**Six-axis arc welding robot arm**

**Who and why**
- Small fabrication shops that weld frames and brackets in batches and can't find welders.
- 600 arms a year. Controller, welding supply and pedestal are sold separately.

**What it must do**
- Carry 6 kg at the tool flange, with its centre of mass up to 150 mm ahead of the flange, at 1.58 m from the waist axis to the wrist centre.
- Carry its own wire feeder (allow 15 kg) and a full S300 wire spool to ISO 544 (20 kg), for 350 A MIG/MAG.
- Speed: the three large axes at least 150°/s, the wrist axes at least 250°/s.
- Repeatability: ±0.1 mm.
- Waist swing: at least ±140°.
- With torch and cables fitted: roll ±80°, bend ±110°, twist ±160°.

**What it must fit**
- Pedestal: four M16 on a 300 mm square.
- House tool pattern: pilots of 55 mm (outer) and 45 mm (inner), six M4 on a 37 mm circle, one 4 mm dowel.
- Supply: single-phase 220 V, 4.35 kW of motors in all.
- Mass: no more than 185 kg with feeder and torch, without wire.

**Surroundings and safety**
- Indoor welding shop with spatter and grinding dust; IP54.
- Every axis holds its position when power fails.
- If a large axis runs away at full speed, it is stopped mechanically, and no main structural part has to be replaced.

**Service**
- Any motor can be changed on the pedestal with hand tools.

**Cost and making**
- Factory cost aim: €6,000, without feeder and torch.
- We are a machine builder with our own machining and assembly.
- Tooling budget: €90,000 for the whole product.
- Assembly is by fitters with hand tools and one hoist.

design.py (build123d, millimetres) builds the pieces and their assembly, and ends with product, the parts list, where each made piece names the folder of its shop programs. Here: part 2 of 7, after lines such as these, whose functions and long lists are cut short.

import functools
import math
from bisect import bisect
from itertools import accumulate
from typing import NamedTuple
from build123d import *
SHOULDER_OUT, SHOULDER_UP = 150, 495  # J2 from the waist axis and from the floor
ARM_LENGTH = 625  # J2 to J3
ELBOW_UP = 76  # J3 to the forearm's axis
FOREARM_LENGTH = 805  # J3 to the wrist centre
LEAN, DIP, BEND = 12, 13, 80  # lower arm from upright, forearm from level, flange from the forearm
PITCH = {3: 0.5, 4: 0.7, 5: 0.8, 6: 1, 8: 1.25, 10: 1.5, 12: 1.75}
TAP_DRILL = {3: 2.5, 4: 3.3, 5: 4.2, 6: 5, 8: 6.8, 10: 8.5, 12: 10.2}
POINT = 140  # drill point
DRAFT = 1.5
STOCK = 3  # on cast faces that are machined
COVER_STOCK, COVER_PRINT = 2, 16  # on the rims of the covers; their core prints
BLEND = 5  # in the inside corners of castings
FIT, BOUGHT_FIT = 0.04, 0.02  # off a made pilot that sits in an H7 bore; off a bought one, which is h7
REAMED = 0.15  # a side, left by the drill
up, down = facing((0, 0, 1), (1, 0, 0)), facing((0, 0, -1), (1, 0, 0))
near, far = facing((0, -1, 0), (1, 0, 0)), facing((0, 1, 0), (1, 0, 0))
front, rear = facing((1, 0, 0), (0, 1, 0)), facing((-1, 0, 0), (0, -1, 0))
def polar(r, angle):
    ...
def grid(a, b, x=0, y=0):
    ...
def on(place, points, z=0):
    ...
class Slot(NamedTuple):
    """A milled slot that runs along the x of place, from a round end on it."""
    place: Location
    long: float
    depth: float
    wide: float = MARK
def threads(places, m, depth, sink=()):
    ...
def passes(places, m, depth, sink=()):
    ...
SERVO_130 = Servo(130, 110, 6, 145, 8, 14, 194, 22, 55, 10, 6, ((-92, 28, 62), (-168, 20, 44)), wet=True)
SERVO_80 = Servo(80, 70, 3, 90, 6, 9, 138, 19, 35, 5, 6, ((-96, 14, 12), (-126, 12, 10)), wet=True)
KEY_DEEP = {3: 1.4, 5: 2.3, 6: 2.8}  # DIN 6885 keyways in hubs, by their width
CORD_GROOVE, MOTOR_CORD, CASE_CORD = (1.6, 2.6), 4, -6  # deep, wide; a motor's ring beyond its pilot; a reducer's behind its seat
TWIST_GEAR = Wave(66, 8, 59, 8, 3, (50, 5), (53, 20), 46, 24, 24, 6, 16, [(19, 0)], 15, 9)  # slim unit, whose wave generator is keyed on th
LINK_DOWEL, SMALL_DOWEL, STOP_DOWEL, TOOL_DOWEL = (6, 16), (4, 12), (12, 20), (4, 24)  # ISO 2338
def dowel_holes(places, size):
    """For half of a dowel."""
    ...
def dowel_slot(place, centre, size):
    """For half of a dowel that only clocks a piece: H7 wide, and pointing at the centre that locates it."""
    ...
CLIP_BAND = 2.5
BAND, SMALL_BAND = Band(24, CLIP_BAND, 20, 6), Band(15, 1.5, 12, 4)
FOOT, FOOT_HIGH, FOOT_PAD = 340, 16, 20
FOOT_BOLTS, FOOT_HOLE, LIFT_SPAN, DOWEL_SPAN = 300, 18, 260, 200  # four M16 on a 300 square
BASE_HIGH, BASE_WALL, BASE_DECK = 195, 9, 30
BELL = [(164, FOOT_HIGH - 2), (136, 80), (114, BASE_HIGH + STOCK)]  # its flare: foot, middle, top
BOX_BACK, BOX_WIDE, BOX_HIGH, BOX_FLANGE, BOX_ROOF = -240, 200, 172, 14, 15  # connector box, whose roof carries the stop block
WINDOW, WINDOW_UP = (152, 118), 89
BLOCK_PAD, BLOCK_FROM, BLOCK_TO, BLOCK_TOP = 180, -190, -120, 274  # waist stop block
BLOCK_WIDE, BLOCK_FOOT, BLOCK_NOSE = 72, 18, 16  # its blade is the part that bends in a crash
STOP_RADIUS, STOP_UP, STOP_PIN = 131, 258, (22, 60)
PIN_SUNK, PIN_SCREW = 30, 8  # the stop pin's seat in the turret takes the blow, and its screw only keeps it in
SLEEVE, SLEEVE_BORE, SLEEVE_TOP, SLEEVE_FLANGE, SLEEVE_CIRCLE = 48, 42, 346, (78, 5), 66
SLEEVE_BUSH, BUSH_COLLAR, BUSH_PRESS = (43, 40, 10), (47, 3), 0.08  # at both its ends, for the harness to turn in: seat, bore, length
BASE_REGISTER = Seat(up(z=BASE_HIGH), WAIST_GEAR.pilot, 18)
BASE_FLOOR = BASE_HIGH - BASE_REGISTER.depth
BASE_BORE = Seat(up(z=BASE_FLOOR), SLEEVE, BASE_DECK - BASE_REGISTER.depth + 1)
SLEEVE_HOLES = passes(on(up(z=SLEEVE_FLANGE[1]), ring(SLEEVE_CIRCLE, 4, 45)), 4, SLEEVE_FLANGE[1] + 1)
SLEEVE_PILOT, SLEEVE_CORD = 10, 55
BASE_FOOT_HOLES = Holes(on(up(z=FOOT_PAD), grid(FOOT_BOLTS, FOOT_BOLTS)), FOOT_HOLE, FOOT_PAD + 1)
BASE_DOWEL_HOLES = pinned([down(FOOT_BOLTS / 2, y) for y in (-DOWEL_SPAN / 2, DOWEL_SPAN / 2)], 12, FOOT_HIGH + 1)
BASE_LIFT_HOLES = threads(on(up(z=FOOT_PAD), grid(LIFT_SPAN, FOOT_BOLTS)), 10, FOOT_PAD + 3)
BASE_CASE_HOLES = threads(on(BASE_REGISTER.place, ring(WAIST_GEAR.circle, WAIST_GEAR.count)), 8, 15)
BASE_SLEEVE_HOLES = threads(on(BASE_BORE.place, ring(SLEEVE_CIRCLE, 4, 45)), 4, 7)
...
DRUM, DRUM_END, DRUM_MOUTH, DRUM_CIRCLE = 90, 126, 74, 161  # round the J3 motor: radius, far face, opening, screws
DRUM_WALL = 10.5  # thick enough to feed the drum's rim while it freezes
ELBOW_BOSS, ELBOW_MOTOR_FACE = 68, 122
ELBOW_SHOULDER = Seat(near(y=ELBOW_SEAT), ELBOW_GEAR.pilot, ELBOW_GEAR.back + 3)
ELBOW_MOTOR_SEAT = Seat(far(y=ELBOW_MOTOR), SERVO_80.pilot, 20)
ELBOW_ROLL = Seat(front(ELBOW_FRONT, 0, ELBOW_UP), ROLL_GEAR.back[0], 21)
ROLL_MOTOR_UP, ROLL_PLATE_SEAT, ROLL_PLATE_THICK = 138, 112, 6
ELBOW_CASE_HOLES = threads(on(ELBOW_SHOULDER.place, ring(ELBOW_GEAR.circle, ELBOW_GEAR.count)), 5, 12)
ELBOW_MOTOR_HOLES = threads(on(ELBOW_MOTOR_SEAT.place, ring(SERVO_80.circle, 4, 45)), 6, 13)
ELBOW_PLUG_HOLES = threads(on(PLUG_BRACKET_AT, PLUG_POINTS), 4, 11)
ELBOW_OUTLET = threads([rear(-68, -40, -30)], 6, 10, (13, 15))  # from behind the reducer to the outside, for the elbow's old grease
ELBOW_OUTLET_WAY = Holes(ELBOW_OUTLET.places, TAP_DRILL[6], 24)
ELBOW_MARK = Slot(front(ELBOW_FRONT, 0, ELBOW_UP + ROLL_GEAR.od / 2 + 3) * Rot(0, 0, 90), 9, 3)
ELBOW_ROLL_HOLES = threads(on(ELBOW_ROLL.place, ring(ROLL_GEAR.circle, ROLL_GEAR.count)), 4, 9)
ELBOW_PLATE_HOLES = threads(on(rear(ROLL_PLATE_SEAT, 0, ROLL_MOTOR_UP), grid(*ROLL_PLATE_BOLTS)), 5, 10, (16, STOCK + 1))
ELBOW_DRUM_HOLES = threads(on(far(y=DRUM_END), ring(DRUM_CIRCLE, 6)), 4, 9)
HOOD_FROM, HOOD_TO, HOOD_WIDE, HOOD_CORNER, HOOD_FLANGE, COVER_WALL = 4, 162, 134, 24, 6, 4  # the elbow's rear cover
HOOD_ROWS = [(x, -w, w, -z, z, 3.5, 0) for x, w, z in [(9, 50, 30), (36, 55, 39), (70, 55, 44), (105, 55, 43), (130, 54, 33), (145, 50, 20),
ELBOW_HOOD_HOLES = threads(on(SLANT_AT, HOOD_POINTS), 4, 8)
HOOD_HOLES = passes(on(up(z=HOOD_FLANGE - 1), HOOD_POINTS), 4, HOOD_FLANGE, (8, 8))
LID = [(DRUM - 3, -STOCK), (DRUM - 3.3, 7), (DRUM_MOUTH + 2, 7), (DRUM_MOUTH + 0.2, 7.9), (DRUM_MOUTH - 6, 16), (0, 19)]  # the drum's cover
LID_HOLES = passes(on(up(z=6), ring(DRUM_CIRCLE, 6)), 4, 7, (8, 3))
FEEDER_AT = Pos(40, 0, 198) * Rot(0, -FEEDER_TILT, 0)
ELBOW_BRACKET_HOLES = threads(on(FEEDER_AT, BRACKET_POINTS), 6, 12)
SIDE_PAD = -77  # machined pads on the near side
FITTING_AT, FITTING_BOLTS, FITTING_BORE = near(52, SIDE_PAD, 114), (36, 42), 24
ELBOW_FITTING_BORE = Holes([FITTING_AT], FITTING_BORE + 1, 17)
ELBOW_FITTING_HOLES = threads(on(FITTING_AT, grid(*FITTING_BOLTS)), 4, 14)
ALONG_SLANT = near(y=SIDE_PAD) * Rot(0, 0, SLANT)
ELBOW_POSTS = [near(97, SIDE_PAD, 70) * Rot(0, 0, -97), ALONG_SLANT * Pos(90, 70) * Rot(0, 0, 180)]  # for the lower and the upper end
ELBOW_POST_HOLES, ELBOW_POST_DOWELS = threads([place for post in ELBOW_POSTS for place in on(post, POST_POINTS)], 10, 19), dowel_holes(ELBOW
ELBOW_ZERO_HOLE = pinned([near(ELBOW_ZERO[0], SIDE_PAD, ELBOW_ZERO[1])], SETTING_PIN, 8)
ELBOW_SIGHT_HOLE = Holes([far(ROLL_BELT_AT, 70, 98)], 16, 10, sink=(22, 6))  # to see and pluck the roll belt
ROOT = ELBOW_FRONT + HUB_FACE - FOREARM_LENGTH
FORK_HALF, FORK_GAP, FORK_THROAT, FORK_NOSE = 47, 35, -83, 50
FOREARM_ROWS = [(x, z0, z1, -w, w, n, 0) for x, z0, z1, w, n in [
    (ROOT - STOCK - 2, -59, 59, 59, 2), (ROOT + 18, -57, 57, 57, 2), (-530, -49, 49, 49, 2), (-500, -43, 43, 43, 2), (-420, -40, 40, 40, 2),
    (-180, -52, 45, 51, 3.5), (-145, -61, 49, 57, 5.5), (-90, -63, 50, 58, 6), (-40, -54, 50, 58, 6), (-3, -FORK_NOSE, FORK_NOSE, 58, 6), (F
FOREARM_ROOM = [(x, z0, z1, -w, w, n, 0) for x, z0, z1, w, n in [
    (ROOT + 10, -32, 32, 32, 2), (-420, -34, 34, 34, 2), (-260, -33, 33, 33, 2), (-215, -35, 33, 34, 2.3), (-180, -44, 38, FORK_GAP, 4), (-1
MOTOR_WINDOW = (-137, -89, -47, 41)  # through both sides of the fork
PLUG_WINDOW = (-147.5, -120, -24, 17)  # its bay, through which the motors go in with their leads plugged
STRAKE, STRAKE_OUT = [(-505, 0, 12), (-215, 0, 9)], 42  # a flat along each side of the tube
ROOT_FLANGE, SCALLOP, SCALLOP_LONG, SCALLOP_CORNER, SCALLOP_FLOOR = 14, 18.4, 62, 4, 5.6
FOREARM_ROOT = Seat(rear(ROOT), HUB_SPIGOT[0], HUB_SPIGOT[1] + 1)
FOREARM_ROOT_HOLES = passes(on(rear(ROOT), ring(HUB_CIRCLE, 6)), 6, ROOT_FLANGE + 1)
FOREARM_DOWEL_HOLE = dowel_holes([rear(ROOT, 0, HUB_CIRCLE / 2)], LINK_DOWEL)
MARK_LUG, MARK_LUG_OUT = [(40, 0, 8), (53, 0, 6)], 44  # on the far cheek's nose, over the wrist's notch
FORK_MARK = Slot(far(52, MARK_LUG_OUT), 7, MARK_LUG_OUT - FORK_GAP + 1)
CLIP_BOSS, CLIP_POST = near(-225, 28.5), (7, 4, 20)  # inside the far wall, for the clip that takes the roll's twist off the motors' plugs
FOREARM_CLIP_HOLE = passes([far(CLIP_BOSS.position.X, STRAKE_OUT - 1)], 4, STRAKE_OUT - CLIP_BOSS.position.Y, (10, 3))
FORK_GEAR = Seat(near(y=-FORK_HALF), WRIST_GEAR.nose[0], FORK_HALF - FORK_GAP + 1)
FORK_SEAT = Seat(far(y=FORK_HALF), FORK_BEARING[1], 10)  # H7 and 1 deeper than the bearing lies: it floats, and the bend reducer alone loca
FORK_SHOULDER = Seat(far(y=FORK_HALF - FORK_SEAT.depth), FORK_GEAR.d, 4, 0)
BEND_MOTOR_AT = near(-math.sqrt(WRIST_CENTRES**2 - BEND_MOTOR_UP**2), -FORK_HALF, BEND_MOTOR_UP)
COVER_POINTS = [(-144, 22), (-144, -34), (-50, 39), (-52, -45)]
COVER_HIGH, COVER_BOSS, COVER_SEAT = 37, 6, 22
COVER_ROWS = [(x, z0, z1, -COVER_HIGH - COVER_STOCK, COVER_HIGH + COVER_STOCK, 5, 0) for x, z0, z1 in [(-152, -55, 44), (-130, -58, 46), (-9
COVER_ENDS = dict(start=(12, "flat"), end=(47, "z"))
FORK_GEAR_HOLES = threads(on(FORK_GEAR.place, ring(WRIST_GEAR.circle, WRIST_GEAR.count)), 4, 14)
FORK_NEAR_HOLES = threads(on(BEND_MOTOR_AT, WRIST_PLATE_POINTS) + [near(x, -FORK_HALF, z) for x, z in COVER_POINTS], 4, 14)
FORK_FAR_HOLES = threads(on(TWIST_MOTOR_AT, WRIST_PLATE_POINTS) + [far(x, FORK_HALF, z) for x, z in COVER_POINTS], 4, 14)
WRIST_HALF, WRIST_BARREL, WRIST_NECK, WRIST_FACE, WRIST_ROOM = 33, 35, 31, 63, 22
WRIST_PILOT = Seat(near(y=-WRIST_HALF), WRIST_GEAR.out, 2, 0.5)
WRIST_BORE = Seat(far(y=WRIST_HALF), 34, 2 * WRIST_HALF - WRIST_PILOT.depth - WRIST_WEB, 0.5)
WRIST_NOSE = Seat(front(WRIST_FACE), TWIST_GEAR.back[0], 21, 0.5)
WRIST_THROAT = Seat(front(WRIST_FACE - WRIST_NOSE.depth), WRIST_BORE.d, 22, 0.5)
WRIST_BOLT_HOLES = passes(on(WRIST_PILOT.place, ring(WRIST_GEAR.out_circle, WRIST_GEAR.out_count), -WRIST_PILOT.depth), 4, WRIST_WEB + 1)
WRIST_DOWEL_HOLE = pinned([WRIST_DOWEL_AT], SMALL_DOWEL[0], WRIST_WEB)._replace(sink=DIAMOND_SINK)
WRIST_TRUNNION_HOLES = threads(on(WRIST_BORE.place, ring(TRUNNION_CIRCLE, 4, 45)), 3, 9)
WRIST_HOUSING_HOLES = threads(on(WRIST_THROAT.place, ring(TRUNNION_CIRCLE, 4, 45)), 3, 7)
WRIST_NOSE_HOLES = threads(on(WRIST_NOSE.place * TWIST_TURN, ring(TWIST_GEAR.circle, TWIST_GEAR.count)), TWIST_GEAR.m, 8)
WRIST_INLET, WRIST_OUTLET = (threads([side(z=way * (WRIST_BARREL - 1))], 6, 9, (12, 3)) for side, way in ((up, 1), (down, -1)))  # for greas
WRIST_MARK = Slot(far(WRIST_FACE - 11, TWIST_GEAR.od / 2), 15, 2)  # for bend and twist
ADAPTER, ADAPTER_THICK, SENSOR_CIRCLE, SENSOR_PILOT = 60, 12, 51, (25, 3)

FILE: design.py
SENSOR, SENSOR_FLANGE, SENSOR_LONG, SENSOR_BOLTS, SENSOR_DOWELS = 42, 6, 116, 20, [(0, -15), (0, 15)]
CLAMP_THICK, CLAMP_WIDE, CLAMP_SLIT, CLAMP_EAR = 36, 44, 2, 34
TORCH, TORCH_OUT, TORCH_NECK, TORCH_ANGLE, TORCH_RADIUS = 32, 56, 14, 22, 80
TORCH_STEPS, NOZZLE, STICK_OUT = (62, 92, 168, 196, 203), (20, 62), 15  # boot, body, nut, neck, bend
TORCH_SEAT, TORCH_SHANK, TORCH_COLLAR, TORCH_KEY = ADAPTER_THICK + SENSOR_LONG + CLAMP_THICK, (27, 42), 38, (6, 2.5, 14)  # its insulating shank: bore, length; key: wide, high, long
CLAMP_KEYWAY = Slot(up(TORCH_OUT - TORCH / 2 - TORCH_KEY[1], 0, CLAMP_THICK), 8, TORCH_KEY[2] + 1, TORCH_KEY[0])
CLAMP_DOWEL_HOLE = dowel_holes([down(*SENSOR_DOWELS[0])], SMALL_DOWEL)
CLAMP_DOWEL_SLOT = dowel_slot(down(*SENSOR_DOWELS[1]), *CLAMP_DOWEL_HOLE.places, SMALL_DOWEL)
CLAMP_BOLT_HOLES = passes(on(up(z=CLAMP_THICK - 8), grid(SENSOR_BOLTS, SENSOR_BOLTS)), 5, CLAMP_THICK - 7, (10, 9))
CLAMP_SCREW_HOLES = passes([far(TORCH_OUT + 25, CLAMP_WIDE / 2, z) for z in (9, CLAMP_THICK - 9)], 6, CLAMP_WIDE / 2 - 0.5)
CLAMP_THREADS = threads([place * Pos(0, 0, -(CLAMP_WIDE + CLAMP_SLIT) / 2) for place in CLAMP_SCREW_HOLES.places], 6, CLAMP_WIDE / 2 + 1)
SENSOR_LEAD, TIE, TIE_UP, TIE_TURN = 6, (4.8, 1.2), 80, -70  # a tie holds the sensor's lead on the torch's boot

# ---------------------------------------------------------------- wire feeder, in the frame of its pad
BRACKET_THICK, BRACKET_BEND, BRACKET_BACK, BRACKET_FRONT, BRACKET_WIDE, BRACKET_LIP = 4, 4, -176, 48, 184, (50, 44)
FEEDER_BACK, FEEDER_FRONT, FEEDER_LOW, FEEDER_HIGH, FEEDER_HALF, FEEDER_WALL = -190, 24, 12, 190, 76, 3
FEEDER_POINTS = grid(160, 168, -82)
FEEDER_LUG, FEEDER_DOOR, WIRE_UP, WIRE_SIDE = 6, 20, 88, -20
TAIL, TAIL_WIDE, TAIL_POST = -222, 40, (-210, -4)  # the bracket's tail carries a post, on which two clips take the pull of the hanging supply
SUPPLY_UP = BRACKET_THICK + HARNESS_POST + CLIP_BAND
FEEDER_PORTS = [(-20, 152, 16, 34), (30, 160, 22, 18),  # wire, control, current, gas: y, z, diameter, length; the last two lead to terminals inside
                (TAIL_POST[1] + BAND.out, SUPPLY_UP + CURRENT_CABLE / 2, 24, 9), (TAIL_POST[1] - BAND.out, SUPPLY_UP + CLIP_BAND + GAS_HOSE / 2, 14, 9)]
FEEDER_OUTLET, LEAD_HOLE, LEAD_UP = (38, 36), 10, 26

# ---------------------------------------------------------------- where the links stand
ARM_AT = Pos(SHOULDER_OUT, 0, SHOULDER_UP) * Rot(0, LEAN, 0)
ARM_PLACE = ARM_AT * Plane((0, ARM_INSIDE, 0), (0, 0, 1), (0, -1, 0)).location
ELBOW_AT = ARM_AT * Pos(0, 0, ARM_LENGTH) * Rot(0, DIP - LEAN, 0)
FORK_AT = ELBOW_AT * Pos(FOREARM_LENGTH, 0, ELBOW_UP)
WRIST_AT = FORK_AT * Rot(0, BEND, 0)


# ---------------------------------------------------------------- lofted bodies
def section(x, y0, y1, z0, z1, n, mid, slope, side):
    """The outline across X at x: y0 to y1 wide at height mid, z0 to z1 high. n: 2 an ellipse, 3 full, 6 nearly square; (above, below) if they differ. Both halves lean in from mid by slope, the draft."""
    y, half, edges = (y0 + y1) / 2, (y1 - y0) / 2, []
    for high, power in zip((z1 - mid, z0 - mid), n if isinstance(n, tuple) else (n, n)):
        if abs(high) < 1e-6:
            edges.append(Edge.make_line((x, y1, mid), (x, y0, mid)))
            continue
        lean = min(slope * abs(high), 0.6 * half)
        turns = [k * math.pi / 400 for k in range(401)]
        rise = [abs(math.sin(t)) ** (2 / power) if 0 < k < 400 else 0 for k, t in enumerate(turns)]
        fine = [Vector(x, y + (half - lean * r) * math.copysign(abs(math.cos(t)) ** (2 / power), math.cos(t)), mid + high * r) for t, r in zip(turns, rise)]
        run = [0, *accumulate((b - a).length for a, b in zip(fine, fine[1:]))]
        spots = [(bisect(run, s := run[-1] * k / 12) - 1, s) for k in range(1, 12)]
        points = [fine[0], *(fine[i] + (fine[i + 1] - fine[i]) * ((s - run[i]) / (run[i + 1] - run[i])) for i, s in spots), fine[-1]]
        ways = [Vector(0, -lean, way * high).normalized() * (run[-1] / 12) for way in (1, -1)]
        edges.append(Edge.make_spline(points, ways, parameters=list(range(13)), scale=False))
    return Wire([edges[side < 0], Edge.make_line((x, y0, mid), (x, y1, mid))] if side else edges)


def rounded(s, depth, how):
    """Rows that close the end s over depth: a "dome", a barrel about "y" or "z" (which narrows at its tip, for draft), or "flat" with an edge of that radius."""
    x, y0, y1, z0, z1, n, mid = s
    y, out = (y0 + y1) / 2, []
    for f in (0.12, 0.2, 0.3, 0.4, 0.5, 0.6, 0.7, 0.8, 0.87, 0.93, 0.97, 0.99, 1):
        fy, fz = {"dome": (f, f), "y": (1, f), "z": (f, 1 - (1 - f) ** 4 * 1.3), "flat": (1, 1)}[how]
        edge = abs(depth) * (1 - f) * (how == "flat")
        out.append((x + depth * (1 - math.sqrt(1 - f * f)), y + (y0 - y) * fy + edge, y + (y1 - y) * fy - edge, mid + (z0 - mid) * fz + edge, mid + (z1 - mid) * fz - edge, n, mid))
    return out


def even(rows):
    """Rows at even steps, on curves that pass through the given ones and never overshoot them: a loft through uneven sections bulges."""
    flat = [(*r[:5], *(r[5] if isinstance(r[5], tuple) else (r[5], r[5])), r[6]) for r in rows]
    steps = [math.hypot(b[0] - a[0], max(abs(v - u) for u, v in zip(a[1:5], b[1:5]))) for a, b in zip(flat, flat[1:])]
    rates = [[(v - u) / h for u, v in zip(a, b)] for a, b, h in zip(flat, flat[1:], steps)]
    slopes = [rates[0], *([2 * p * q / (p + q) if p * q > 0 else 0 for p, q in zip(a, b)] for a, b in zip(rates, rates[1:])), rates[-1]]
    out, count = [], min(max(round(sum(steps) / 15), 20), 40)
    for i in range(count):
        s, k = i * sum(steps) / (count - 1), 0
        while k < len(steps) - 1 and s > steps[k]:
            s, k = s - steps[k], k + 1
        t, h = s / steps[k], steps[k]
        r = [(1 + 2 * t) * (1 - t) ** 2 * a + t * (1 - t) ** 2 * h * p + t * t * (3 - 2 * t) * b + t * t * (t - 1) * h * q for a, b, p, q in zip(flat[k], flat[k + 1], slopes[k], slopes[k + 1])]
        out.append((*r[:5], (r[5], r[6]), r[7]))
    return out


def laid(rows, wall, start, end, past):
    rows = [(*r[:5], r[5] if len(r) > 5 else 2.5, r[6] if len(r) > 6 else (r[3] + r[4]) / 2) for r in rows]
    if wall:
        slope = lambda k, i: (rows[min(k + 1, len(rows) - 1)][i] - rows[max(k - 1, 0)][i]) / (rows[min(k + 1, len(rows) - 1)][0] - rows[max(k - 1, 0)][0])
        rows = [(r[0], *(r[i] + wall * math.hypot(1, slope(k, i)) * (1 if i % 2 else -1) for i in range(1, 5)), *r[5:]) for k, r in enumerate(rows)]
    for way, how in ((1, start), (-1, end)):
        first, rest = (rows[0], rows[1:]) if way > 0 else (rows[-1], rows[-2::-1])
        first = (first[0] + way * (wall if how else -past * bool(wall)), *first[1:])
        rows = ((rounded(first, way * max(how[0] - wall, 1), how[1]) if how else [first]) + rest)[::way]
    return even(rows)


def body(rows, wall=0.0, start=None, end=None, side=0, past=1.0, draft=1.5, at=Plane.XY):
    """A smooth solid along X through rows (x, y0, y1, z0, z1, n, mid); n and mid may be left off; mid = z0 (a flat bottom) is for solid bodies with square or dome ends only.
    start, end: (depth, "dome", "y", "z" or "flat") closes that end inside the first or last x, round or with an edge radius, and the next row lies further in than depth; None cuts it square and leaves it open.
    With wall: the room inside, which runs past an open end. side: 1 or -1 gives only what lies above or below mid; a room then reaches 1 past it, so that a half shell is the one less the other. at: where X, Y and Z lie."""
    rows = [(*r[:6], r[6] - side * bool(wall)) for r in laid(rows, wall, start, end, past)]
    near = [(rows[max(k - 1, 0)], rows[min(k + 1, len(rows) - 1)]) for k in range(len(rows))]
    steep = [min(math.hypot(1, max(abs(b[1] - a[1]), abs(b[2] - a[2])) / (b[0] - a[0])), 4) for a, b in near]
    return Solid.make_loft([at * section(*r, math.tan(math.radians(draft)) * s, side) for r, s in zip(rows, steep)])


# ---------------------------------------------------------------- sketches and features
def profile(points, place=Location()):
    """Half a section, (radius, height) about the z of place. A point with a third item, "arc", is the middle of an arc."""
    spots, edges, k = [(place * Pos(p[0], 0, p[1])).position for p in points], [], 0
    while k < len(points):
        arc = len(points[(k + 1) % len(points)]) == 3
        ends = [spots[(k + i) % len(points)] for i in range(2 + arc)]
        edges.append(Edge.make_three_point_arc(*ends) if arc else Edge.make_line(*ends))
        k += 1 + arc
    return Face(Wire(edges))


def hull(circles, place=Location(), inset=0):
    """A taut band round circles (x, y, radius), counter-clockwise; one with a negative radius presses it in from outside."""
    circles, lines, edges = [(Vector(x, y), r - inset) for x, y, r in circles], [], []
    for (a, ra), (b, rb) in zip(circles, circles[1:] + circles[:1]):
        turn = math.degrees(math.atan2((b - a).Y, (b - a).X) - math.acos((ra - rb) / (b - a).length))
        lines.append((a + Vector(*polar(ra, turn)), b + Vector(*polar(rb, turn)), turn))
    for (centre, r), (_, start, before), (end, onward, after) in zip(circles, lines[-1:] + lines[:-1], lines):
        edges += [Edge.make_three_point_arc(start, centre + Vector(*polar(abs(r), before + (after - before) % 360 / 2)), end), Edge.make_line(end, onward)]
    return Face(Wire(edges)).moved(place)


def filleted(points):
    """A polygon with a radius at each corner (x, y, radius), counter-clockwise."""
    face = Face(Wire.make_polygon([(x, y) for x, y, _ in points]))
    for x, y, r in points:
        face = face.fillet_2d(r, [face.vertices().sort_by_distance((x, y, 0))[0]])
    return face


def corners(x0, x1, y0, y1, r):
    return [(x1 - r, y1 - r, r), (x0 + r, y1 - r, r), (x0 + r, y0 + r, r), (x1 - r, y0 + r, r)]


def centred(size, r, x=0, y=0):
    return corners(x - size[0] / 2, x + size[0] / 2, y - size[1] / 2, y + size[1] / 2, r)


def axis(place):
    return Axis(place.position, Plane(place).z_dir)


def turned(points, place=Location(), mode=Mode.ADD):
    revolve(profile(points, place), axis(place), mode=mode)


def tube(d, bore, z0, z1, lead=0):
    """The section of a ring or, without a bore, of a pin."""
    outer = [(d / 2 - lead, z0), (d / 2, z0 + lead), (d / 2, z1 - lead), (d / 2 - lead, z1)] if lead else [(d / 2, z0), (d / 2, z1)]
    return [(bore / 2, z0), *outer, (bore / 2, z1)]


def slab(circles, place, above, below=0, edges=(0, 0), draft=DRAFT):
    """A cast block that is widest at place and has draft both ways, with rounded top and bottom edges."""
    with BuildPart() as block:
        for high, way, edge in ((above, 1, edges[0]), (below, -1, edges[1])):
            if high:
                loft([hull(circles), hull(circles, Pos(0, 0, way * high), high * math.tan(math.radians(draft)))], ruled=True)
                if edge:
                    fillet(block.faces().sort_by(Axis.Z)[-1 if way > 0 else 0].edges(), edge)
    return block.part.moved(place)


def cone(d, place, high, draft=3, edge=0):
    """A cast boss or a core print."""
    top = d / 2 - high * math.tan(math.radians(draft))
    with BuildPart() as boss:
        turned([(0, 0), (d / 2, 0), (top, high), (0, high)])
        if edge:
            fillet(boss.edges().filter_by(GeomType.CIRCLE).sort_by(Axis.Z)[-1], edge)
    return boss.part.moved(place)


def roof(place, high=STOCK, reach=300):
    """All that lies outside the stock of a face that runs along a pull of y; the stock rises to a ridge on the parting."""
    fall = reach * math.tan(math.radians(1.2))
    outline = Wire.make_polygon([(-reach, y, z) for y, z in ((0, high), (reach, high - fall), (reach, reach), (-reach, reach), (-reach, high - fall))])
    return Solid.extrude(Face(outline), (2 * reach, 0, 0)).moved(place)


def inside_corners(part):
    """The edges at which two faces meet in a hollow."""
    faces, found = [(face, face.edges()) for face in part.faces()], []
    for edge in part.edges():
        middle = edge.position_at(0.5)
        normals = [face.normal_at(middle) for face, edges in faces if edge in edges]
        if len(normals) == 2 and edge.length > 1 and normals[0].get_angle(normals[1]) > 25 and part.is_inside(middle + (normals[0] - normals[1]).normalized() * 0.3):
            found.append(edge)
    return found


def drill(*sets):
    for holes in sets:
        r = TAP_DRILL[holes.d] / 2 if holes.tapped else holes.d / 2 - REAMED * holes.reamed
        deep = holes.depth + (3 * PITCH[holes.d] if holes.tapped else holes.reamed)
        mouth = [(0, holes.sink[1]), (holes.sink[0] / 2, holes.sink[1]), (holes.sink[0] / 2, 0)] if holes.sink else [(0, 0)]
        finished = [(holes.d / 2, 0), (holes.d / 2, -holes.depth), (r, -holes.depth)] if holes.tapped or holes.reamed else [(r, 0)]
        cutter = Solid.revolve(profile([*mouth, *finished, (r, -deep), (0, -deep - r / math.tan(math.radians(POINT / 2)))]), 360, Axis.Z)
        add([cutter.moved(place) for place in holes.places], mode=Mode.SUBTRACT, clean=False)


def notch(*slots):
    for place, long, depth, wide in slots:
        extrude(hull([(0, 0, wide / 2), (long, 0, wide / 2)], place * Pos(0, 0, -depth)), depth + 1, Plane(place).z_dir, mode=Mode.SUBTRACT, clean=False)


def bore(*seats):
    for place, d, depth, lead in seats:
        mouth = [(d / 2 + lead, 0), (d / 2, -lead)] if lead else [(d / 2, 0)]
        revolve(profile([(0, 0), *mouth, (d / 2, -depth), (0, -depth)], place), axis(place), mode=Mode.SUBTRACT, clean=False)


def spot(place, d, high=2 * STOCK):
    """Machines a round land."""
    revolve(profile(tube(d, 0, 0, high), place), axis(place), mode=Mode.SUBTRACT, clean=False)


def cord_groove(place, middle):
    """For an O-ring in a flat face."""
    revolve(profile(tube(middle + CORD_GROOVE[1], middle - CORD_GROOVE[1], -CORD_GROOVE[0], 0), place), axis(place), mode=Mode.SUBTRACT, clean=False)


def pilot_groove(d, z):
    """For an O-ring round a pilot that sits in a bore of d."""
    turned(tube(d + 1, d - 2 * CORD_GROOVE[0], z - CORD_GROOVE[1] / 2, z + CORD_GROOVE[1] / 2), mode=Mode.SUBTRACT)


def land(place, x0, x1, y0, y1, high=2 * STOCK):
    """Machines a flat."""
    add(Solid.make_box(x1 - x0, y1 - y0, high).moved(place * Pos(x0, y0, 0)), mode=Mode.SUBTRACT, clean=False)


# ---------------------------------------------------------------- castings: the skin as poured, the core with its prints, the piece as machined
@functools.cache
def base_skin():
    with BuildPart() as skin:
        turned([(0, -STOCK), (BELL[0][0] + 1, -STOCK), BELL[0], (*BELL[1], "arc"), BELL[2], (BASE_REGISTER.d / 2 - STOCK, BELL[2][1]), (BASE_REGISTER.d / 2 - STOCK - 1, BASE_FLOOR + STOCK), (0, BASE_FLOOR + STOCK)])
        add(slab(centred((FOOT, FOOT), 22), up(z=-STOCK), FOOT_HIGH + STOCK, edges=(3, 0)))
        for (x, y), (lift, _) in zip(grid(FOOT_BOLTS, FOOT_BOLTS), grid(LIFT_SPAN, FOOT_BOLTS)):  # pads under the floor bolts
            add(slab([(x, y, 16), (lift, y, 11)], up(z=FOOT_HIGH - 4), FOOT_PAD + STOCK - FOOT_HIGH + 4, draft=3))
        add(slab(corners(BOX_BACK - 2 * STOCK, -70, -BOX_WIDE / 2 - 2, BOX_WIDE / 2 + 2, 12), up(z=-STOCK), BOX_HIGH + STOCK, edges=(6, 0), draft=1))
        add(slab(corners(BLOCK_FROM - 4, -104, -BLOCK_WIDE / 2 - 4, BLOCK_WIDE / 2 + 4, 8), up(z=BOX_HIGH - 4), BLOCK_PAD + STOCK - BOX_HIGH + 4, draft=3))
        fillet([edge for edge in inside_corners(skin.solid()) if (edge @ 0.5).Z < BOX_HIGH - 0.1 or abs((edge @ 0.5).Y) > BLOCK_WIDE / 2 + 8], BLEND)
    return skin.part


@functools.cache
def base_core():
    (r0, z0), (r1, z1), (r2, _) = BELL
    with BuildPart() as core:
        turned([(0, -45), (r0 - 22, -45), (r0 - 18, -STOCK), (r0 - 18, z0), (r1 - BASE_WALL - 1, z1 - 4, "arc"), (r2 - BASE_WALL, BASE_HIGH - BASE_DECK - 12), (r2 - BASE_WALL - 12, BASE_HIGH - BASE_DECK), (0, BASE_HIGH - BASE_DECK)])
        add(slab(corners(BOX_BACK + BOX_FLANGE, -74, BASE_WALL - BOX_WIDE / 2, BOX_WIDE / 2 - BASE_WALL, 10), up(z=BOX_FLOOR + 6), BOX_HIGH - BOX_ROOF - BOX_FLOOR - 6, 6, (5, 5), 1))
        extrude(hull(centred(WINDOW, 10), rear(BOX_BACK + 2 * BOX_FLANGE, 0, WINDOW_UP)), 3 * BOX_FLANGE + STOCK)
        drop = slab(corners(BOX_BACK - 50, BOX_BACK + 20, -WINDOW[0] / 2 - 10, WINDOW[0] / 2 + 10, 8), up(z=-STOCK), WINDOW_UP + WINDOW[1] / 2 + 8)
        add(drop.split(Plane(rear(BOX_BACK - STOCK + 0.2))))
        add(cone(22, up(*EARTH_STUD, BOX_FLOOR - 1), EARTH_BOSS + 1, 10), mode=Mode.SUBTRACT)
        mouth, rim, top = BOTTOM_MOUTH / 2, BOTTOM_RIM[0] / 2, BOTTOM_RIM[1]
        turned([(mouth - 4, -46), (mouth, -STOCK), (mouth + 0.5, top), (rim - 0.5, top), (rim, 0), (rim, -46)], mode=Mode.SUBTRACT)  # the rim that carries the bottom cover
    return core.part


def make_base():
    with BuildPart() as base:
        add(base_skin())
        add(base_core(), mode=Mode.SUBTRACT)
        land(down(), -FOOT, FOOT, -FOOT, FOOT)
        land(rear(BOX_BACK), -BOX_WIDE, BOX_WIDE, -BOX_HIGH, 2 * BOX_HIGH, 3 * STOCK)
        spot(BASE_REGISTER.place, 2 * BELL[1][0])
        land(up(z=BLOCK_PAD), BLOCK_FROM - 10, BLOCK_TO + 1, -BLOCK_WIDE, BLOCK_WIDE)
        for place in BASE_FOOT_HOLES.places:
            land(place, -32, 32, -18, 18)
        bore(BASE_REGISTER, BASE_BORE, BOTTOM_SEAT)
        cord_groove(BASE_BORE.place, SLEEVE_CORD)
        drill(BASE_FOOT_HOLES, BASE_DOWEL_HOLES, BASE_LIFT_HOLES, BASE_FLOOR_HOLE, BASE_CASE_HOLES, BASE_SLEEVE_HOLES, BASE_BLOCK_HOLES, BASE_PANEL_HOLES)
        drill(BASE_EARTH_HOLE, BASE_STOP_DOWELS, BASE_INLET, BASE_INLET_WAY, ANCHOR_HOLE, BASE_BOTTOM_HOLES)
    return base.part


@functools.cache
def turret_skin():
    low, shoulder = TURRET_FOOT - STOCK, near(SHOULDER_OUT, 0, SHOULDER_UP)
    with BuildPart() as skin:
        turned([(0, low - 4), (TURRET_RIM, low - 4), (TURRET_RIM, TURRET_LEDGE - 5), (TURRET_RIM - 1.6, TURRET_LEDGE - 1.4, "arc"), (TURRET_DISC, TURRET_LEDGE + 2), (TURRET_DISC, TURRET_DECK - 10),
                (TURRET_DISC - 2.9, TURRET_DECK - 3, "arc"), (TURRET_DISC - 10, TURRET_DECK), (0, TURRET_DECK + 5)])
        add(roof(TURRET_PILOT.place, 2 * STOCK - 0.3), mode=Mode.SUBTRACT)
        add(slab(PEDESTAL, near(), PEDESTAL_NEAR, PEDESTAL_FAR, (PEDESTAL_EDGE, 5)))
        turned([(0, -SHOULDER_MOTOR - STOCK), (SHOULDER_DRUM - 12, -SHOULDER_MOTOR - STOCK), (SHOULDER_DRUM - 3.5, -10.5, "arc"), (SHOULDER_DRUM + 1, 0), (SHOULDER_DRUM - 1, STOCK - SHOULDER_SEAT), (0, STOCK - SHOULDER_SEAT)], shoulder)
        half = SERVO_130.side / 2 + 5
        add(slab([(0, low + 38, 36), (half - 10, MOTOR_PAD - 14, 10), (half - 6, MOTOR_PAD, 6), (6 - half, MOTOR_PAD, 6), (10 - half, MOTOR_PAD - 14, 10)], near(), 0, WAIST_CENTRES + half - 2, (0, 2), 1.1))  # waist motor's shelf
        add(slab(corners(SPOOL_PAD - STOCK - 1, -80, SPOOL_FOOT_UP - 27, SPOOL_FOOT_UP + 21, 6), near(), 30, 34, (3, 3)))
        add(slab(centred((POST_LONG + 8, SHOULDER_STOP.wide + 30), 8, SHOULDER_POST.position.X, SHOULDER_POST.position.Z + 12), near(), STOCK - SHOULDER_SEAT - 0.5))
        add(slab(centred((GLAND_PLATE + 6, GLAND_PLATE + 6), 9, 0, CABLE_WINDOW_UP), near(), STOCK - SHOULDER_SEAT - 0.5))
        add(slab(corners(100, STOP_RADIUS + 20, low - 0.5, low + PIN_SUNK + 26, 6), near(), 24, 24, (3, 3)))  # boss of the stop pin
        foot = SHOULDER_UP + SHOULDER_DRUM - 12
        add(slab([(SHOULDER_OUT, EYE_UP, EYE / 2), (SHOULDER_OUT - EYE / 2, foot, 10), (SHOULDER_OUT + EYE / 2, foot, 10)], near(), EYE_THICK / 2, EYE_THICK / 2, (3, 3)))
    return skin.part


@functools.cache
def turret_core():
    chamber_top = TURRET_SEAL.place.position.Z
    with BuildPart() as core:
        add(slab([(-66, 372, 10), (24, 372, 10), (38, 420, 10), (22, 492, 10), (8, 510, 10)], near(y=-TURRET_WALL), PEDESTAL_NEAR - 2 * TURRET_WALL, TURRET_WALL - 1, (4, 4)))
        add(slab([(-78, 352, 10), (98, 352, 10), (98, 374, 10), (40, 422, 10), (-40, 422, 10)], near(y=-TURRET_WALL), PEDESTAL_NEAR - 2 * TURRET_WALL - 0.5, TURRET_WALL - 1.5, (4, 4)))
        r = TURRET_CHAMBER.d / 2 - STOCK
        turned([(0, TURRET_FOOT - 56), (r, TURRET_FOOT - 52), (r, chamber_top - STOCK), (CABLE_SHAFT / 2, chamber_top - STOCK), (CABLE_SHAFT / 2, TURRET_DECK), (SLEEVE_BORE / 2, TURRET_DECK + 3),
                (SLEEVE_BORE / 2, CABLE_WINDOW_UP - 4), (0, CABLE_WINDOW_UP)])
        add([cone(CABLE_WINDOW + 3, near(z=CABLE_WINDOW_UP), PEDESTAL_NEAR + 25, 1.5), cone(CABLE_WINDOW + 3, far(z=CABLE_WINDOW_UP), 40, 1.5)])
        r, motor = TURRET_SHOULDER.d / 2 - STOCK, SERVO_130.pilot / 2 - STOCK
        turned([(0, -45), (motor - 2, -45), (motor, 0), (motor, 9), (r - 6, 9), (r, 15), (r, -SHOULDER_SEAT), (r - 3, 40 - SHOULDER_SEAT), (0, 40 - SHOULDER_SEAT)], near(SHOULDER_OUT, 0, SHOULDER_UP))
    return core.part


def make_turret():
    with BuildPart() as turret:
        add(turret_skin())
        add(turret_core(), mode=Mode.SUBTRACT)
        land(TURRET_PILOT.place, -160, 160, -180, 180, 3 * STOCK)
        spot(TURRET_SHOULDER.place, 2 * SHOULDER_DRUM + 10)
        land(SHOULDER_POST, -44, 44, -24, 32)
        land(GLAND_PAD, -40, 40, -40, 40)
        spot(TURRET_SHOULDER_MOTOR.place, 2 * SHOULDER_DRUM)
        land(up(z=MOTOR_PAD), -80, 80, MOTOR_PAD_FROM, 170, 3 * STOCK)
        land(rear(SPOOL_PAD, 0, SPOOL_FOOT_UP), -40, 40, -30, 30)
        bore(TURRET_PILOT, TURRET_CHAMBER, TURRET_SEAL, TURRET_MOTOR, TURRET_WELL, TURRET_SHOULDER, TURRET_SHOULDER_MOTOR, TURRET_PIN_SEAT)
        drill(TURRET_BOLT_HOLES, TURRET_MOTOR_HOLES, TURRET_CASE_HOLES, TURRET_SHOULDER_MOTOR_HOLES, TURRET_PIN_HOLE, TURRET_GREASE_HOLE, TURRET_GREASE_WAY, TURRET_POST_HOLES, TURRET_SPOOL_HOLES)
        drill(TURRET_OUTLET, TURRET_OUTLET_WAY, TURRET_CLIP_HOLES, TURRET_CAP_HOLES, TURRET_EYE_HOLE, TURRET_POST_DOWEL, TURRET_ZERO_HOLE, TURRET_GLAND_HOLES)
        notch(TURRET_MARK, TURRET_DOWEL_SLOT)
    return turret.part

def bead_rows(side):
    """A bead that lies half sunk in the lower arm's outer face."""
    rows = []
    for x, _, half, _, top, (n, _), mid in ARM_ROWS[2:8]:
        y, z = side * BEAD_OUT * half, mid + (top - mid) * (1 - BEAD_OUT**n) ** (1 / n)
        rows.append((x, y - BEAD / 2, y + BEAD / 2, z - 10, z + BEAD_HIGH, 2, z - 5))
    return rows


@functools.cache
def arm_skin():
    with BuildPart() as skin:
        add(body(ARM_ROWS, **ARM_ENDS))
        for seat, r in zip(ARM_PILOTS, ARM_BOSSES):
            add(cone(2 * r + 1, seat.place * Pos(0, 0, 2 - ARM_PARTING), ARM_PARTING - 2 + STOCK, DRAFT))
        add([slab(lug, up(z=ARM_PARTING), LUG_FACE + LUG_THICK - ARM_PARTING, ARM_PARTING - LUG_FACE, (3, 3)) for lug in ARM_LUGS])
        for side in (-1, 1):
            add(body(bead_rows(side), start=(30, "dome"), end=(30, "dome")))
        long, wide = ARM_STUD
        add([slab([(x, way * (long - wide) / 2, wide / 2) for way in (-1, 1)], up(z=top - 12), 12, edges=(3, 0), draft=5) for x, top in ARM_STUDS])
    return skin.part


@functools.cache
def arm_core():
    rows = [(ARM_ROOM[0], *ARM_ROWS[2][1:]), *ARM_ROWS[3:7], (ARM_ROOM[1], *ARM_ROWS[6][1:])]
    rows[0] = (rows[0][0], -66, 66, *rows[0][3:])
    with BuildPart() as core:
        add(body(rows, ARM_WALL, (17, "flat"), (17, "flat")))
        for seat, z, x0, x1 in zip(ARM_RECESSES, ARM_PORT_UP, (40, ARM_ROOM[1] - 30), (ARM_ROOM[0] + 30, ARM_LENGTH - 30)):
            r = seat.d / 2 + 3
            turned([(0, 0), (r - 2, 0), (r, 2), (r + 1, 66), (r - 1, 96), (0, 96)], seat.place)
            turned(tube(ARM_PORT, 0, x0, x1), front(z=z))
    return core.part


def make_lower_arm():
    with BuildPart() as arm:
        add(arm_skin())
        add(arm_core(), mode=Mode.SUBTRACT)
        for seat, r in zip(ARM_PILOTS, ARM_BOSSES):
            spot(seat.place, 2 * r + 10)
        bore(*ARM_PILOTS, *ARM_RECESSES)
        drill(ARM_SHOULDER_HOLES, ARM_ELBOW_HOLES, ARM_GREASE_HOLES, ARM_GREASE_WAYS, ARM_ZERO_HOLES, ARM_STUD_HOLES)
        notch(*ARM_DOWEL_SLOTS)
    return arm.part


@functools.cache
def elbow_skin():
    with BuildPart() as skin:
        add(body(ELBOW_ROWS, at=Plane(near())))
        add([roof(SLANT_AT, STOCK + 1), roof(ELBOW_ROLL.place * Rot(0, 0, 90), STOCK + 1)], mode=Mode.SUBTRACT)
        turned([(0, ELBOW_SEAT - STOCK - 2), (ELBOW_BOSS, ELBOW_SEAT - STOCK - 2), (ELBOW_BOSS + 2, -56), (DRUM - 6, -30, "arc"), (DRUM, 0), (DRUM - 3, DRUM_END + STOCK), (0, DRUM_END + STOCK)], far())
        pad = [((FEEDER_AT * Pos(x, 0, z)).position.X, (FEEDER_AT * Pos(x, 0, z)).position.Z, r) for x, z, r in corners(-12, 48, -24, STOCK + 1, 4)]
        add(slab(pad, near(), 42, 42, (3, 3)))
        add(slab(centred([side + 18 for side in FITTING_BOLTS], 9), FITTING_AT * Pos(0, 0, -20), 20 + STOCK, draft=3))
        for post, more in zip(ELBOW_POSTS, (0, 20)):  # the upper one's pad also takes the setting pin
            add(slab(centred((POST_LONG + 6 + more, ELBOW_STOP.wide + 6), 8, more / 2), post * Pos(0, 0, -20), 20 + STOCK, draft=3))
    return skin.part


@functools.cache
def elbow_core():
    low, high, wide, corner = HATCH
    with BuildPart() as core:
        add(body(ELBOW_ROWS, ELBOW_WALL, at=Plane(near())))
        land(SLANT_AT * Pos(0, 0, -SLANT_WALL), -200, 300, -100, 100, 200)
        land(ELBOW_ROLL.place * Pos(0, 0, 3 - ELBOW_ROLL.depth), -100, 100, -100, 100, 50)
        land(up(z=ELBOW_CEILING), -100, 200, -100, 100, 50)
        turned([(0, ELBOW_MOTOR + STOCK - 1), (ELBOW_BOSS - 8, ELBOW_MOTOR + STOCK - 1), (DRUM - DRUM_WALL - 5, ELBOW_MOTOR + STOCK + 6), (DRUM - DRUM_WALL - 1, 0), (DRUM - DRUM_WALL - 3, DRUM_END - 20), (DRUM_MOUTH, DRUM_END - 14), (DRUM_MOUTH, DRUM_END),
                (DRUM_MOUTH - 2, DRUM_END + 35), (0, DRUM_END + 35)], far())
        turned([(0, -90), (ELBOW_BOSS, -90), (ELBOW_BOSS, -50), (ELBOW_BOSS - 5, ELBOW_MOTOR - 10), (ELBOW_BOSS - 10, ELBOW_MOTOR + STOCK), (0, ELBOW_MOTOR + STOCK)], far(), Mode.SUBTRACT)  # the wall that carries reducer and motor
        for way in (-1, 1):  # ribs with pads for the roll motor's plate
            extrude(hull(centred((56, 80), 6, way * 58, 14), rear(ROLL_PLATE_SEAT + 15, 0, ROLL_MOTOR_UP)), 11, mode=Mode.SUBTRACT)
        add([cone(14, place * Pos(0, 0, -6), 6 + STOCK - 1) for place in ELBOW_PLATE_HOLES.places], mode=Mode.SUBTRACT)
        add(slab(corners(22, 117, 28, 142, 10), near(y=SIDE_PAD), 0, 15, (0, 4), 3), mode=Mode.SUBTRACT)  # metal behind the side pads
        add(slab(corners(26, 138, 50, 100, 10), ALONG_SLANT, 0, 14.5, (0, 4), 3), mode=Mode.SUBTRACT)
        r, motor = ELBOW_SHOULDER.d / 2 - STOCK, SERVO_80.pilot / 2 - STOCK
        floor = ELBOW_SEAT + ELBOW_SHOULDER.depth - STOCK
        turned([(0, ELBOW_SEAT - 40), (r - 2, ELBOW_SEAT - 40), (r, ELBOW_SEAT), (r, floor), (motor, floor), (motor, 0), (0, 0)], far())
        r = ELBOW_ROLL.d / 2 - STOCK
        turned([(0, -30), (r, -30), (r, 38), (0, 41)], ELBOW_ROLL.place)
        add(slab(corners(-125, 0, low, high + 1.5, corner), near(), wide / 2, wide / 2, (corner - 6, corner - 6)))
        add(slab(corners(-60, 60, low + 30, high + 1, corner), near(), wide / 2 - 0.5, wide / 2 - 0.5, (corner - 5, corner - 5)))
    return core.part


def make_elbow():
    with BuildPart() as elbow:
        add(elbow_skin())
        add(elbow_core(), mode=Mode.SUBTRACT)
        land(SLANT_AT, -60, 220, -100, 100, 10)
        spot(ELBOW_ROLL.place, 150)
        spot(ELBOW_SHOULDER.place, 2 * ELBOW_BOSS + 2, 3 * STOCK)
        spot(far(y=DRUM_END), 2 * DRUM)
        spot(ELBOW_MOTOR_SEAT.place, ELBOW_MOTOR_FACE, STOCK + 1)
        land(FEEDER_AT, -30, 60, -50, 50)
        land(near(y=SIDE_PAD), -70, 130, 10, 170)
        bore(ELBOW_SHOULDER, ELBOW_MOTOR_SEAT, ELBOW_ROLL)
        drill(ELBOW_CASE_HOLES, ELBOW_MOTOR_HOLES, ELBOW_OUTLET, ELBOW_ROLL_HOLES, ELBOW_PLATE_HOLES, ELBOW_DRUM_HOLES, ELBOW_HOOD_HOLES, ELBOW_BRACKET_HOLES, ELBOW_FITTING_BORE, ELBOW_FITTING_HOLES, ELBOW_POST_HOLES)
        drill(ELBOW_OUTLET_WAY, ELBOW_POST_DOWELS, ELBOW_ZERO_HOLE, ELBOW_SIGHT_HOLE, ELBOW_PLUG_HOLES)
        notch(ELBOW_MARK)
    return elbow.part


@functools.cache
def forearm_skin():
    with BuildPart() as skin:
        add(body(FOREARM_ROWS, end=(FORK_NOSE, "z"), at=Plane(near())))
        add(roof(FOREARM_ROOT.place * Rot(0, 0, 90), STOCK + 1), mode=Mode.SUBTRACT)
        add(slab(STRAKE, near(), STRAKE_OUT, STRAKE_OUT, (1.5, 1.5)))
        add(slab(MARK_LUG, far(y=FORK_GAP - 5), MARK_LUG_OUT - FORK_GAP + 5, edges=(1, 0)))
        for side in (near(y=-FORK_HALF - STOCK), far(y=FORK_HALF + STOCK)):
            land(side, -300, 100, -100, 100, 20)
    return skin.part


@functools.cache
def forearm_core():
    x0, x1, z0, z1 = MOTOR_WINDOW
    with BuildPart() as core:
        add(body(FOREARM_ROOM, at=Plane(near())))
        turned([(0, -20), (30, -20), (32.5, -8), (32.5, 50), (0, 52)], FOREARM_ROOT.place)
        add(slab(corners(x0 - 1, x1 + 1, z0 - 1.2, z1 + 1.2, 5), near(), FORK_HALF + 22, FORK_HALF + 22, draft=1.1))
        add(slab(corners(*PLUG_WINDOW, 4), near(), FORK_HALF + 21, FORK_HALF + 21, draft=1.1))
        add(cone(16, CLIP_BOSS * Pos(0, 0, -8), 8, 10), mode=Mode.SUBTRACT)
    return core.part


@functools.cache
def fork_core():
    """The gap between the cheeks, with room for the wrist to bend, and the two cheeks' bores."""
    with BuildPart() as core:
        add(slab(corners(FORK_THROAT - 0.5, 75, -85, 85, 5), near(), FORK_GAP, FORK_GAP, (2, 2)))
        for way in (-1, 1):
            add(slab([(FORK_THROAT + 5, way * 50, 5), (-50, way * 86, 5), (FORK_THROAT - 25, way * 86, 5)][::way], near(), FORK_GAP - 0.4, FORK_GAP - 0.4, (2, 2)))
        add([cone(FORK_SHOULDER.d - 5, side, FORK_HALF + 22, DRAFT) for side in (near(), far())])
    return core.part


def scallops():
    """The pockets in the forearm's root for its six screws: each one's floor, with x along the forearm."""
    spots = [place.position for place in FOREARM_ROOT_HOLES.places]
    return [(far if p.Y > 0 else near)(ROOT + ROOT_FLANGE, p.Y - math.copysign(SCALLOP_FLOOR, p.Y), p.Z) for p in spots]


def make_forearm():
    with BuildPart() as forearm:
        add(forearm_skin())
        add([forearm_core(), fork_core()], mode=Mode.SUBTRACT)
        spot(FOREARM_ROOT.place, 130)
        for seat in (FORK_GEAR, FORK_SEAT):
            land(seat.place, -250, 100, -100, 100)
        for place in scallops():
            extrude(hull(corners(0, SCALLOP_LONG, -SCALLOP / 2, SCALLOP / 2, SCALLOP_CORNER), place), 40, mode=Mode.SUBTRACT, clean=False)
        bore(FOREARM_ROOT, FORK_GEAR, FORK_SEAT, FORK_SHOULDER)
        drill(FOREARM_ROOT_HOLES, FOREARM_DOWEL_HOLE, FORK_GEAR_HOLES, FORK_NEAR_HOLES, FORK_FAR_HOLES, FOREARM_CLIP_HOLE)
        notch(FORK_MARK)
    return forearm.part


@functools.cache
def wrist_skin():
    end, rim = WRIST_HALF + 2, TWIST_GEAR.od / 2
    with BuildPart() as skin:
        turned([(0, -end), (WRIST_BARREL - 5, -end), (WRIST_BARREL - 1, 4 - end), (WRIST_BARREL, 0), (WRIST_BARREL - 1, end - 4), (WRIST_BARREL - 5, end), (0, end)], far())
        turned([(0, 0), (WRIST_NECK, 0), (WRIST_NECK, WRIST_FACE - 26), (rim, WRIST_FACE - 18), (rim, WRIST_FACE + 2), (0, WRIST_FACE + 3.5)], front())
    return skin.part


@functools.cache
def wrist_core():
    r = WRIST_BORE.d / 2 - 2
    with BuildPart() as core:
        turned([(0, 1 - WRIST_ROOM), (WRIST_ROOM + 2, 1 - WRIST_ROOM), (WRIST_ROOM + 5, 4 - WRIST_ROOM), (WRIST_ROOM + 5, WRIST_ROOM - 4), (WRIST_ROOM + 2, WRIST_ROOM - 1), (r, WRIST_ROOM - 1), (r, WRIST_HALF), (r - 1, WRIST_HALF + 20), (0, WRIST_HALF + 20)], far())
        floor = WRIST_THROAT.place.position.X + 2
        turned([(0, 10), (r, 10), (r, floor), (WRIST_ROOM + 1, floor), (WRIST_ROOM + 1, WRIST_FACE + 28), (0, WRIST_FACE + 30)], front())
    return core.part


def make_wrist_body():
    with BuildPart() as wrist:
        add(wrist_skin())
        add(wrist_core(), mode=Mode.SUBTRACT)
        for seat in (WRIST_PILOT, WRIST_BORE):
            spot(seat.place, 2 * WRIST_BARREL)
        spot(WRIST_NOSE.place, TWIST_GEAR.od + 10)
        bore(WRIST_PILOT, WRIST_BORE, WRIST_NOSE, WRIST_THROAT)
        drill(WRIST_BOLT_HOLES, WRIST_DOWEL_HOLE, WRIST_TRUNNION_HOLES, WRIST_HOUSING_HOLES, WRIST_NOSE_HOLES, WRIST_INLET, WRIST_OUTLET)
        notch(WRIST_MARK)
    return wrist.part


def hood_outline():
    return corners(HOOD_FROM, HOOD_TO, -HOOD_WIDE / 2, HOOD_WIDE / 2, HOOD_CORNER)


@functools.cache
def hood_skin():
    with BuildPart() as skin:
        add(slab(hood_outline(), up(z=-COVER_STOCK), HOOD_FLANGE + COVER_STOCK, edges=(1.5, 0), draft=3))
        add(body(HOOD_ROWS, start=(20, "dome"), side=1, draft=3))
    return skin.part


@functools.cache
def hood_core():
    with BuildPart() as core:
        add(body([*HOOD_ROWS[:-2], (HOOD_ROWS[-2][0] + 3, *HOOD_ROWS[-2][1:])], COVER_WALL, start=(20, "dome"), side=1, past=0, draft=3, at=Plane.XY.offset(0.5 - COVER_STOCK)))
        add(slab([(x, y, r - 7) for x, y, r in hood_outline()], down(z=-COVER_STOCK), COVER_PRINT, draft=3))
    return core.part


def make_elbow_cover():
    with BuildPart() as cover:
        add(hood_skin())
        add(hood_core(), mode=Mode.SUBTRACT)
        land(down(), -20, 200, -100, 100)
        drill(HOOD_HOLES)
    return cover.part


@functools.cache
def lid_skin():
    with BuildPart() as skin:
        turned([(0, -STOCK), *LID])
    return skin.part


@functools.cache
def lid_core():
    (r, z), top = LID[-2], LID[-1][1] - COVER_WALL - 0.5
    with BuildPart() as core:
        turned([(0, -20), (DRUM_MOUTH - 1, -20), (DRUM_MOUTH, -STOCK), (DRUM_MOUTH - 1, 2), (r - 1, z - COVER_WALL - 2), (r - 4, z - COVER_WALL - 0.4), (0, top)])
    return core.part


def make_drum_cover():
    with BuildPart() as cover:
        add(lid_skin())
        add(lid_core(), mode=Mode.SUBTRACT)
        spot(down(), 2 * DRUM)
        drill(LID_HOLES)
    return cover.part


def cover_holes(hand):
    return passes(on(up(z=COVER_SEAT), [(x, hand * y) for x, y in COVER_POINTS]), 4, COVER_SEAT + 1, (8, COVER_HIGH - COVER_SEAT))


def handed(shape, hand):
    """The fork's side covers: 1 on the near side, -1 on the far one."""
    return shape if hand > 0 else shape.mirror(Plane.XZ)


@functools.cache
def cover_skin(hand):
    with BuildPart() as skin:
        add(body(COVER_ROWS, side=1, at=Plane.XY.offset(-COVER_STOCK), **COVER_ENDS))
        for end in (rear(COVER_ROWS[0][0] + 0.4), front(COVER_ROWS[-1][0] - 0.7)):  # draft on both ends
            land(end * Rot(-DRAFT, 0, 0), -70, 70, -5, 50)
    return handed(skin.solid(), hand)


@functools.cache
def cover_core(hand):
    with BuildPart() as core:
        add(body([(COVER_ROWS[0][0] + 1, *COVER_ROWS[0][1:]), *COVER_ROWS[1:]], COVER_WALL, side=1, at=Plane.XY.offset(-COVER_STOCK), **COVER_ENDS))
        for x, y in COVER_POINTS:  # a boss for each screw, tied to the nearest wall
            wall = (x - 14, y) if x < BEND_MOTOR_AT.position.X else (x, y + math.copysign(14, y))
            add(slab([(x, y, COVER_BOSS + 1), (*wall, COVER_BOSS + 3)], up(z=COVER_HIGH), 0, COVER_HIGH + 5, draft=2), mode=Mode.SUBTRACT)
        add(slab(corners(COVER_ROWS[0][0] + COVER_WALL + 0.6, 58, -68, 58, 10), up(z=-COVER_STOCK), 0, COVER_PRINT, draft=3))
    return handed(core.solid(), hand)


def side_cover(hand):
    with BuildPart() as cover:
        add(cover_skin(hand))
        add(cover_core(hand), mode=Mode.SUBTRACT)
        land(down(), -200, 100, -100, 100)
        drill(cover_holes(hand))
    return cover.part


def make_near_cover():
    return side_cover(1)


def make_far_cover():
    return side_cover(-1)


# ---------------------------------------------------------------- turned and milled pieces
def gear_outline(teeth):
    """Involute spur teeth of 20 degrees, one of them along x."""
    pitch, rad = MODULE * teeth / 2, math.radians(20)
    base, root, tip = pitch * math.cos(rad), pitch - 1.25 * MODULE, pitch + MODULE
    involute = lambda r: math.tan(a := math.acos(min(base / r, 1))) - a
    half = lambda r: math.degrees((math.pi * MODULE - BACKLASH) / (4 * pitch) + involute(pitch) - involute(r))
    edges = []
    for k in range(teeth):
        rise, fall = ([polar(r, 360 * k / teeth + way * half(r)) for r in (root, pitch, tip)] for way in (-1, 1))
        edges += [Edge.make_three_point_arc(*rise), Edge.make_line(rise[2], fall[2]), Edge.make_three_point_arc(*fall), Edge.make_line(fall[0], polar(root, 360 * (k + 1) / teeth - half(root)))]
    return Face(Wire(edges))


def keyed_bore(shaft, key, z0, z1):
    turned(tube(shaft, 0, z0, z1), mode=Mode.SUBTRACT)
    add(Solid.make_box(shaft / 2 + KEY_DEEP[key], key, z1 - z0).moved(Pos(0, -key / 2, z0)), mode=Mode.SUBTRACT)


def sleeve_section():
    r, flange, top, seat, deep = SLEEVE / 2, SLEEVE_FLANGE[0] / 2, SLEEVE_TOP - BASE_FLOOR, SLEEVE_BUSH[0] / 2, SLEEVE_BUSH[2] + 1
    outer = [(r - FIT / 2 - 0.5, -SLEEVE_PILOT), (r - FIT / 2, 0.5 - SLEEVE_PILOT), (r - FIT / 2, 0), (flange, 0), (flange, SLEEVE_FLANGE[1]), (r, SLEEVE_FLANGE[1]), (r, top - 3), (r - 0.8, top)]
    mouth = lambda end, way: [(seat + 0.4, end), (seat, end + way * 0.4), (seat, end + way * deep), (SLEEVE_BORE / 2, end + way * deep)]
    return outer, mouth(top, -1) + mouth(-SLEEVE_PILOT, 1)[::-1]


def make_waist_sleeve():
    with BuildPart() as sleeve:
        turned(sum(sleeve_section(), []))
        drill(SLEEVE_HOLES)
    return sleeve.part


def bush_section():  # its mouths flare
    (seat, inside, long), (collar, high) = SLEEVE_BUSH, BUSH_COLLAR
    r = (seat + BUSH_PRESS) / 2
    outer = [(r - 0.4, -long), (r, 1 - long), (r, 0), (collar / 2, 0), (collar / 2, high)]
    return outer, [(inside / 2 + 2.5, high), (inside / 2 + 1.2, high - 0.8), (inside / 2 + 0.4, high - 2.2), (inside / 2, high - 5), (inside / 2, 2 - long), (inside / 2 + 0.5, -long)]


def make_sleeve_bush():
    with BuildPart() as bush:
        turned(sum(bush_section(), []))
    return bush.part
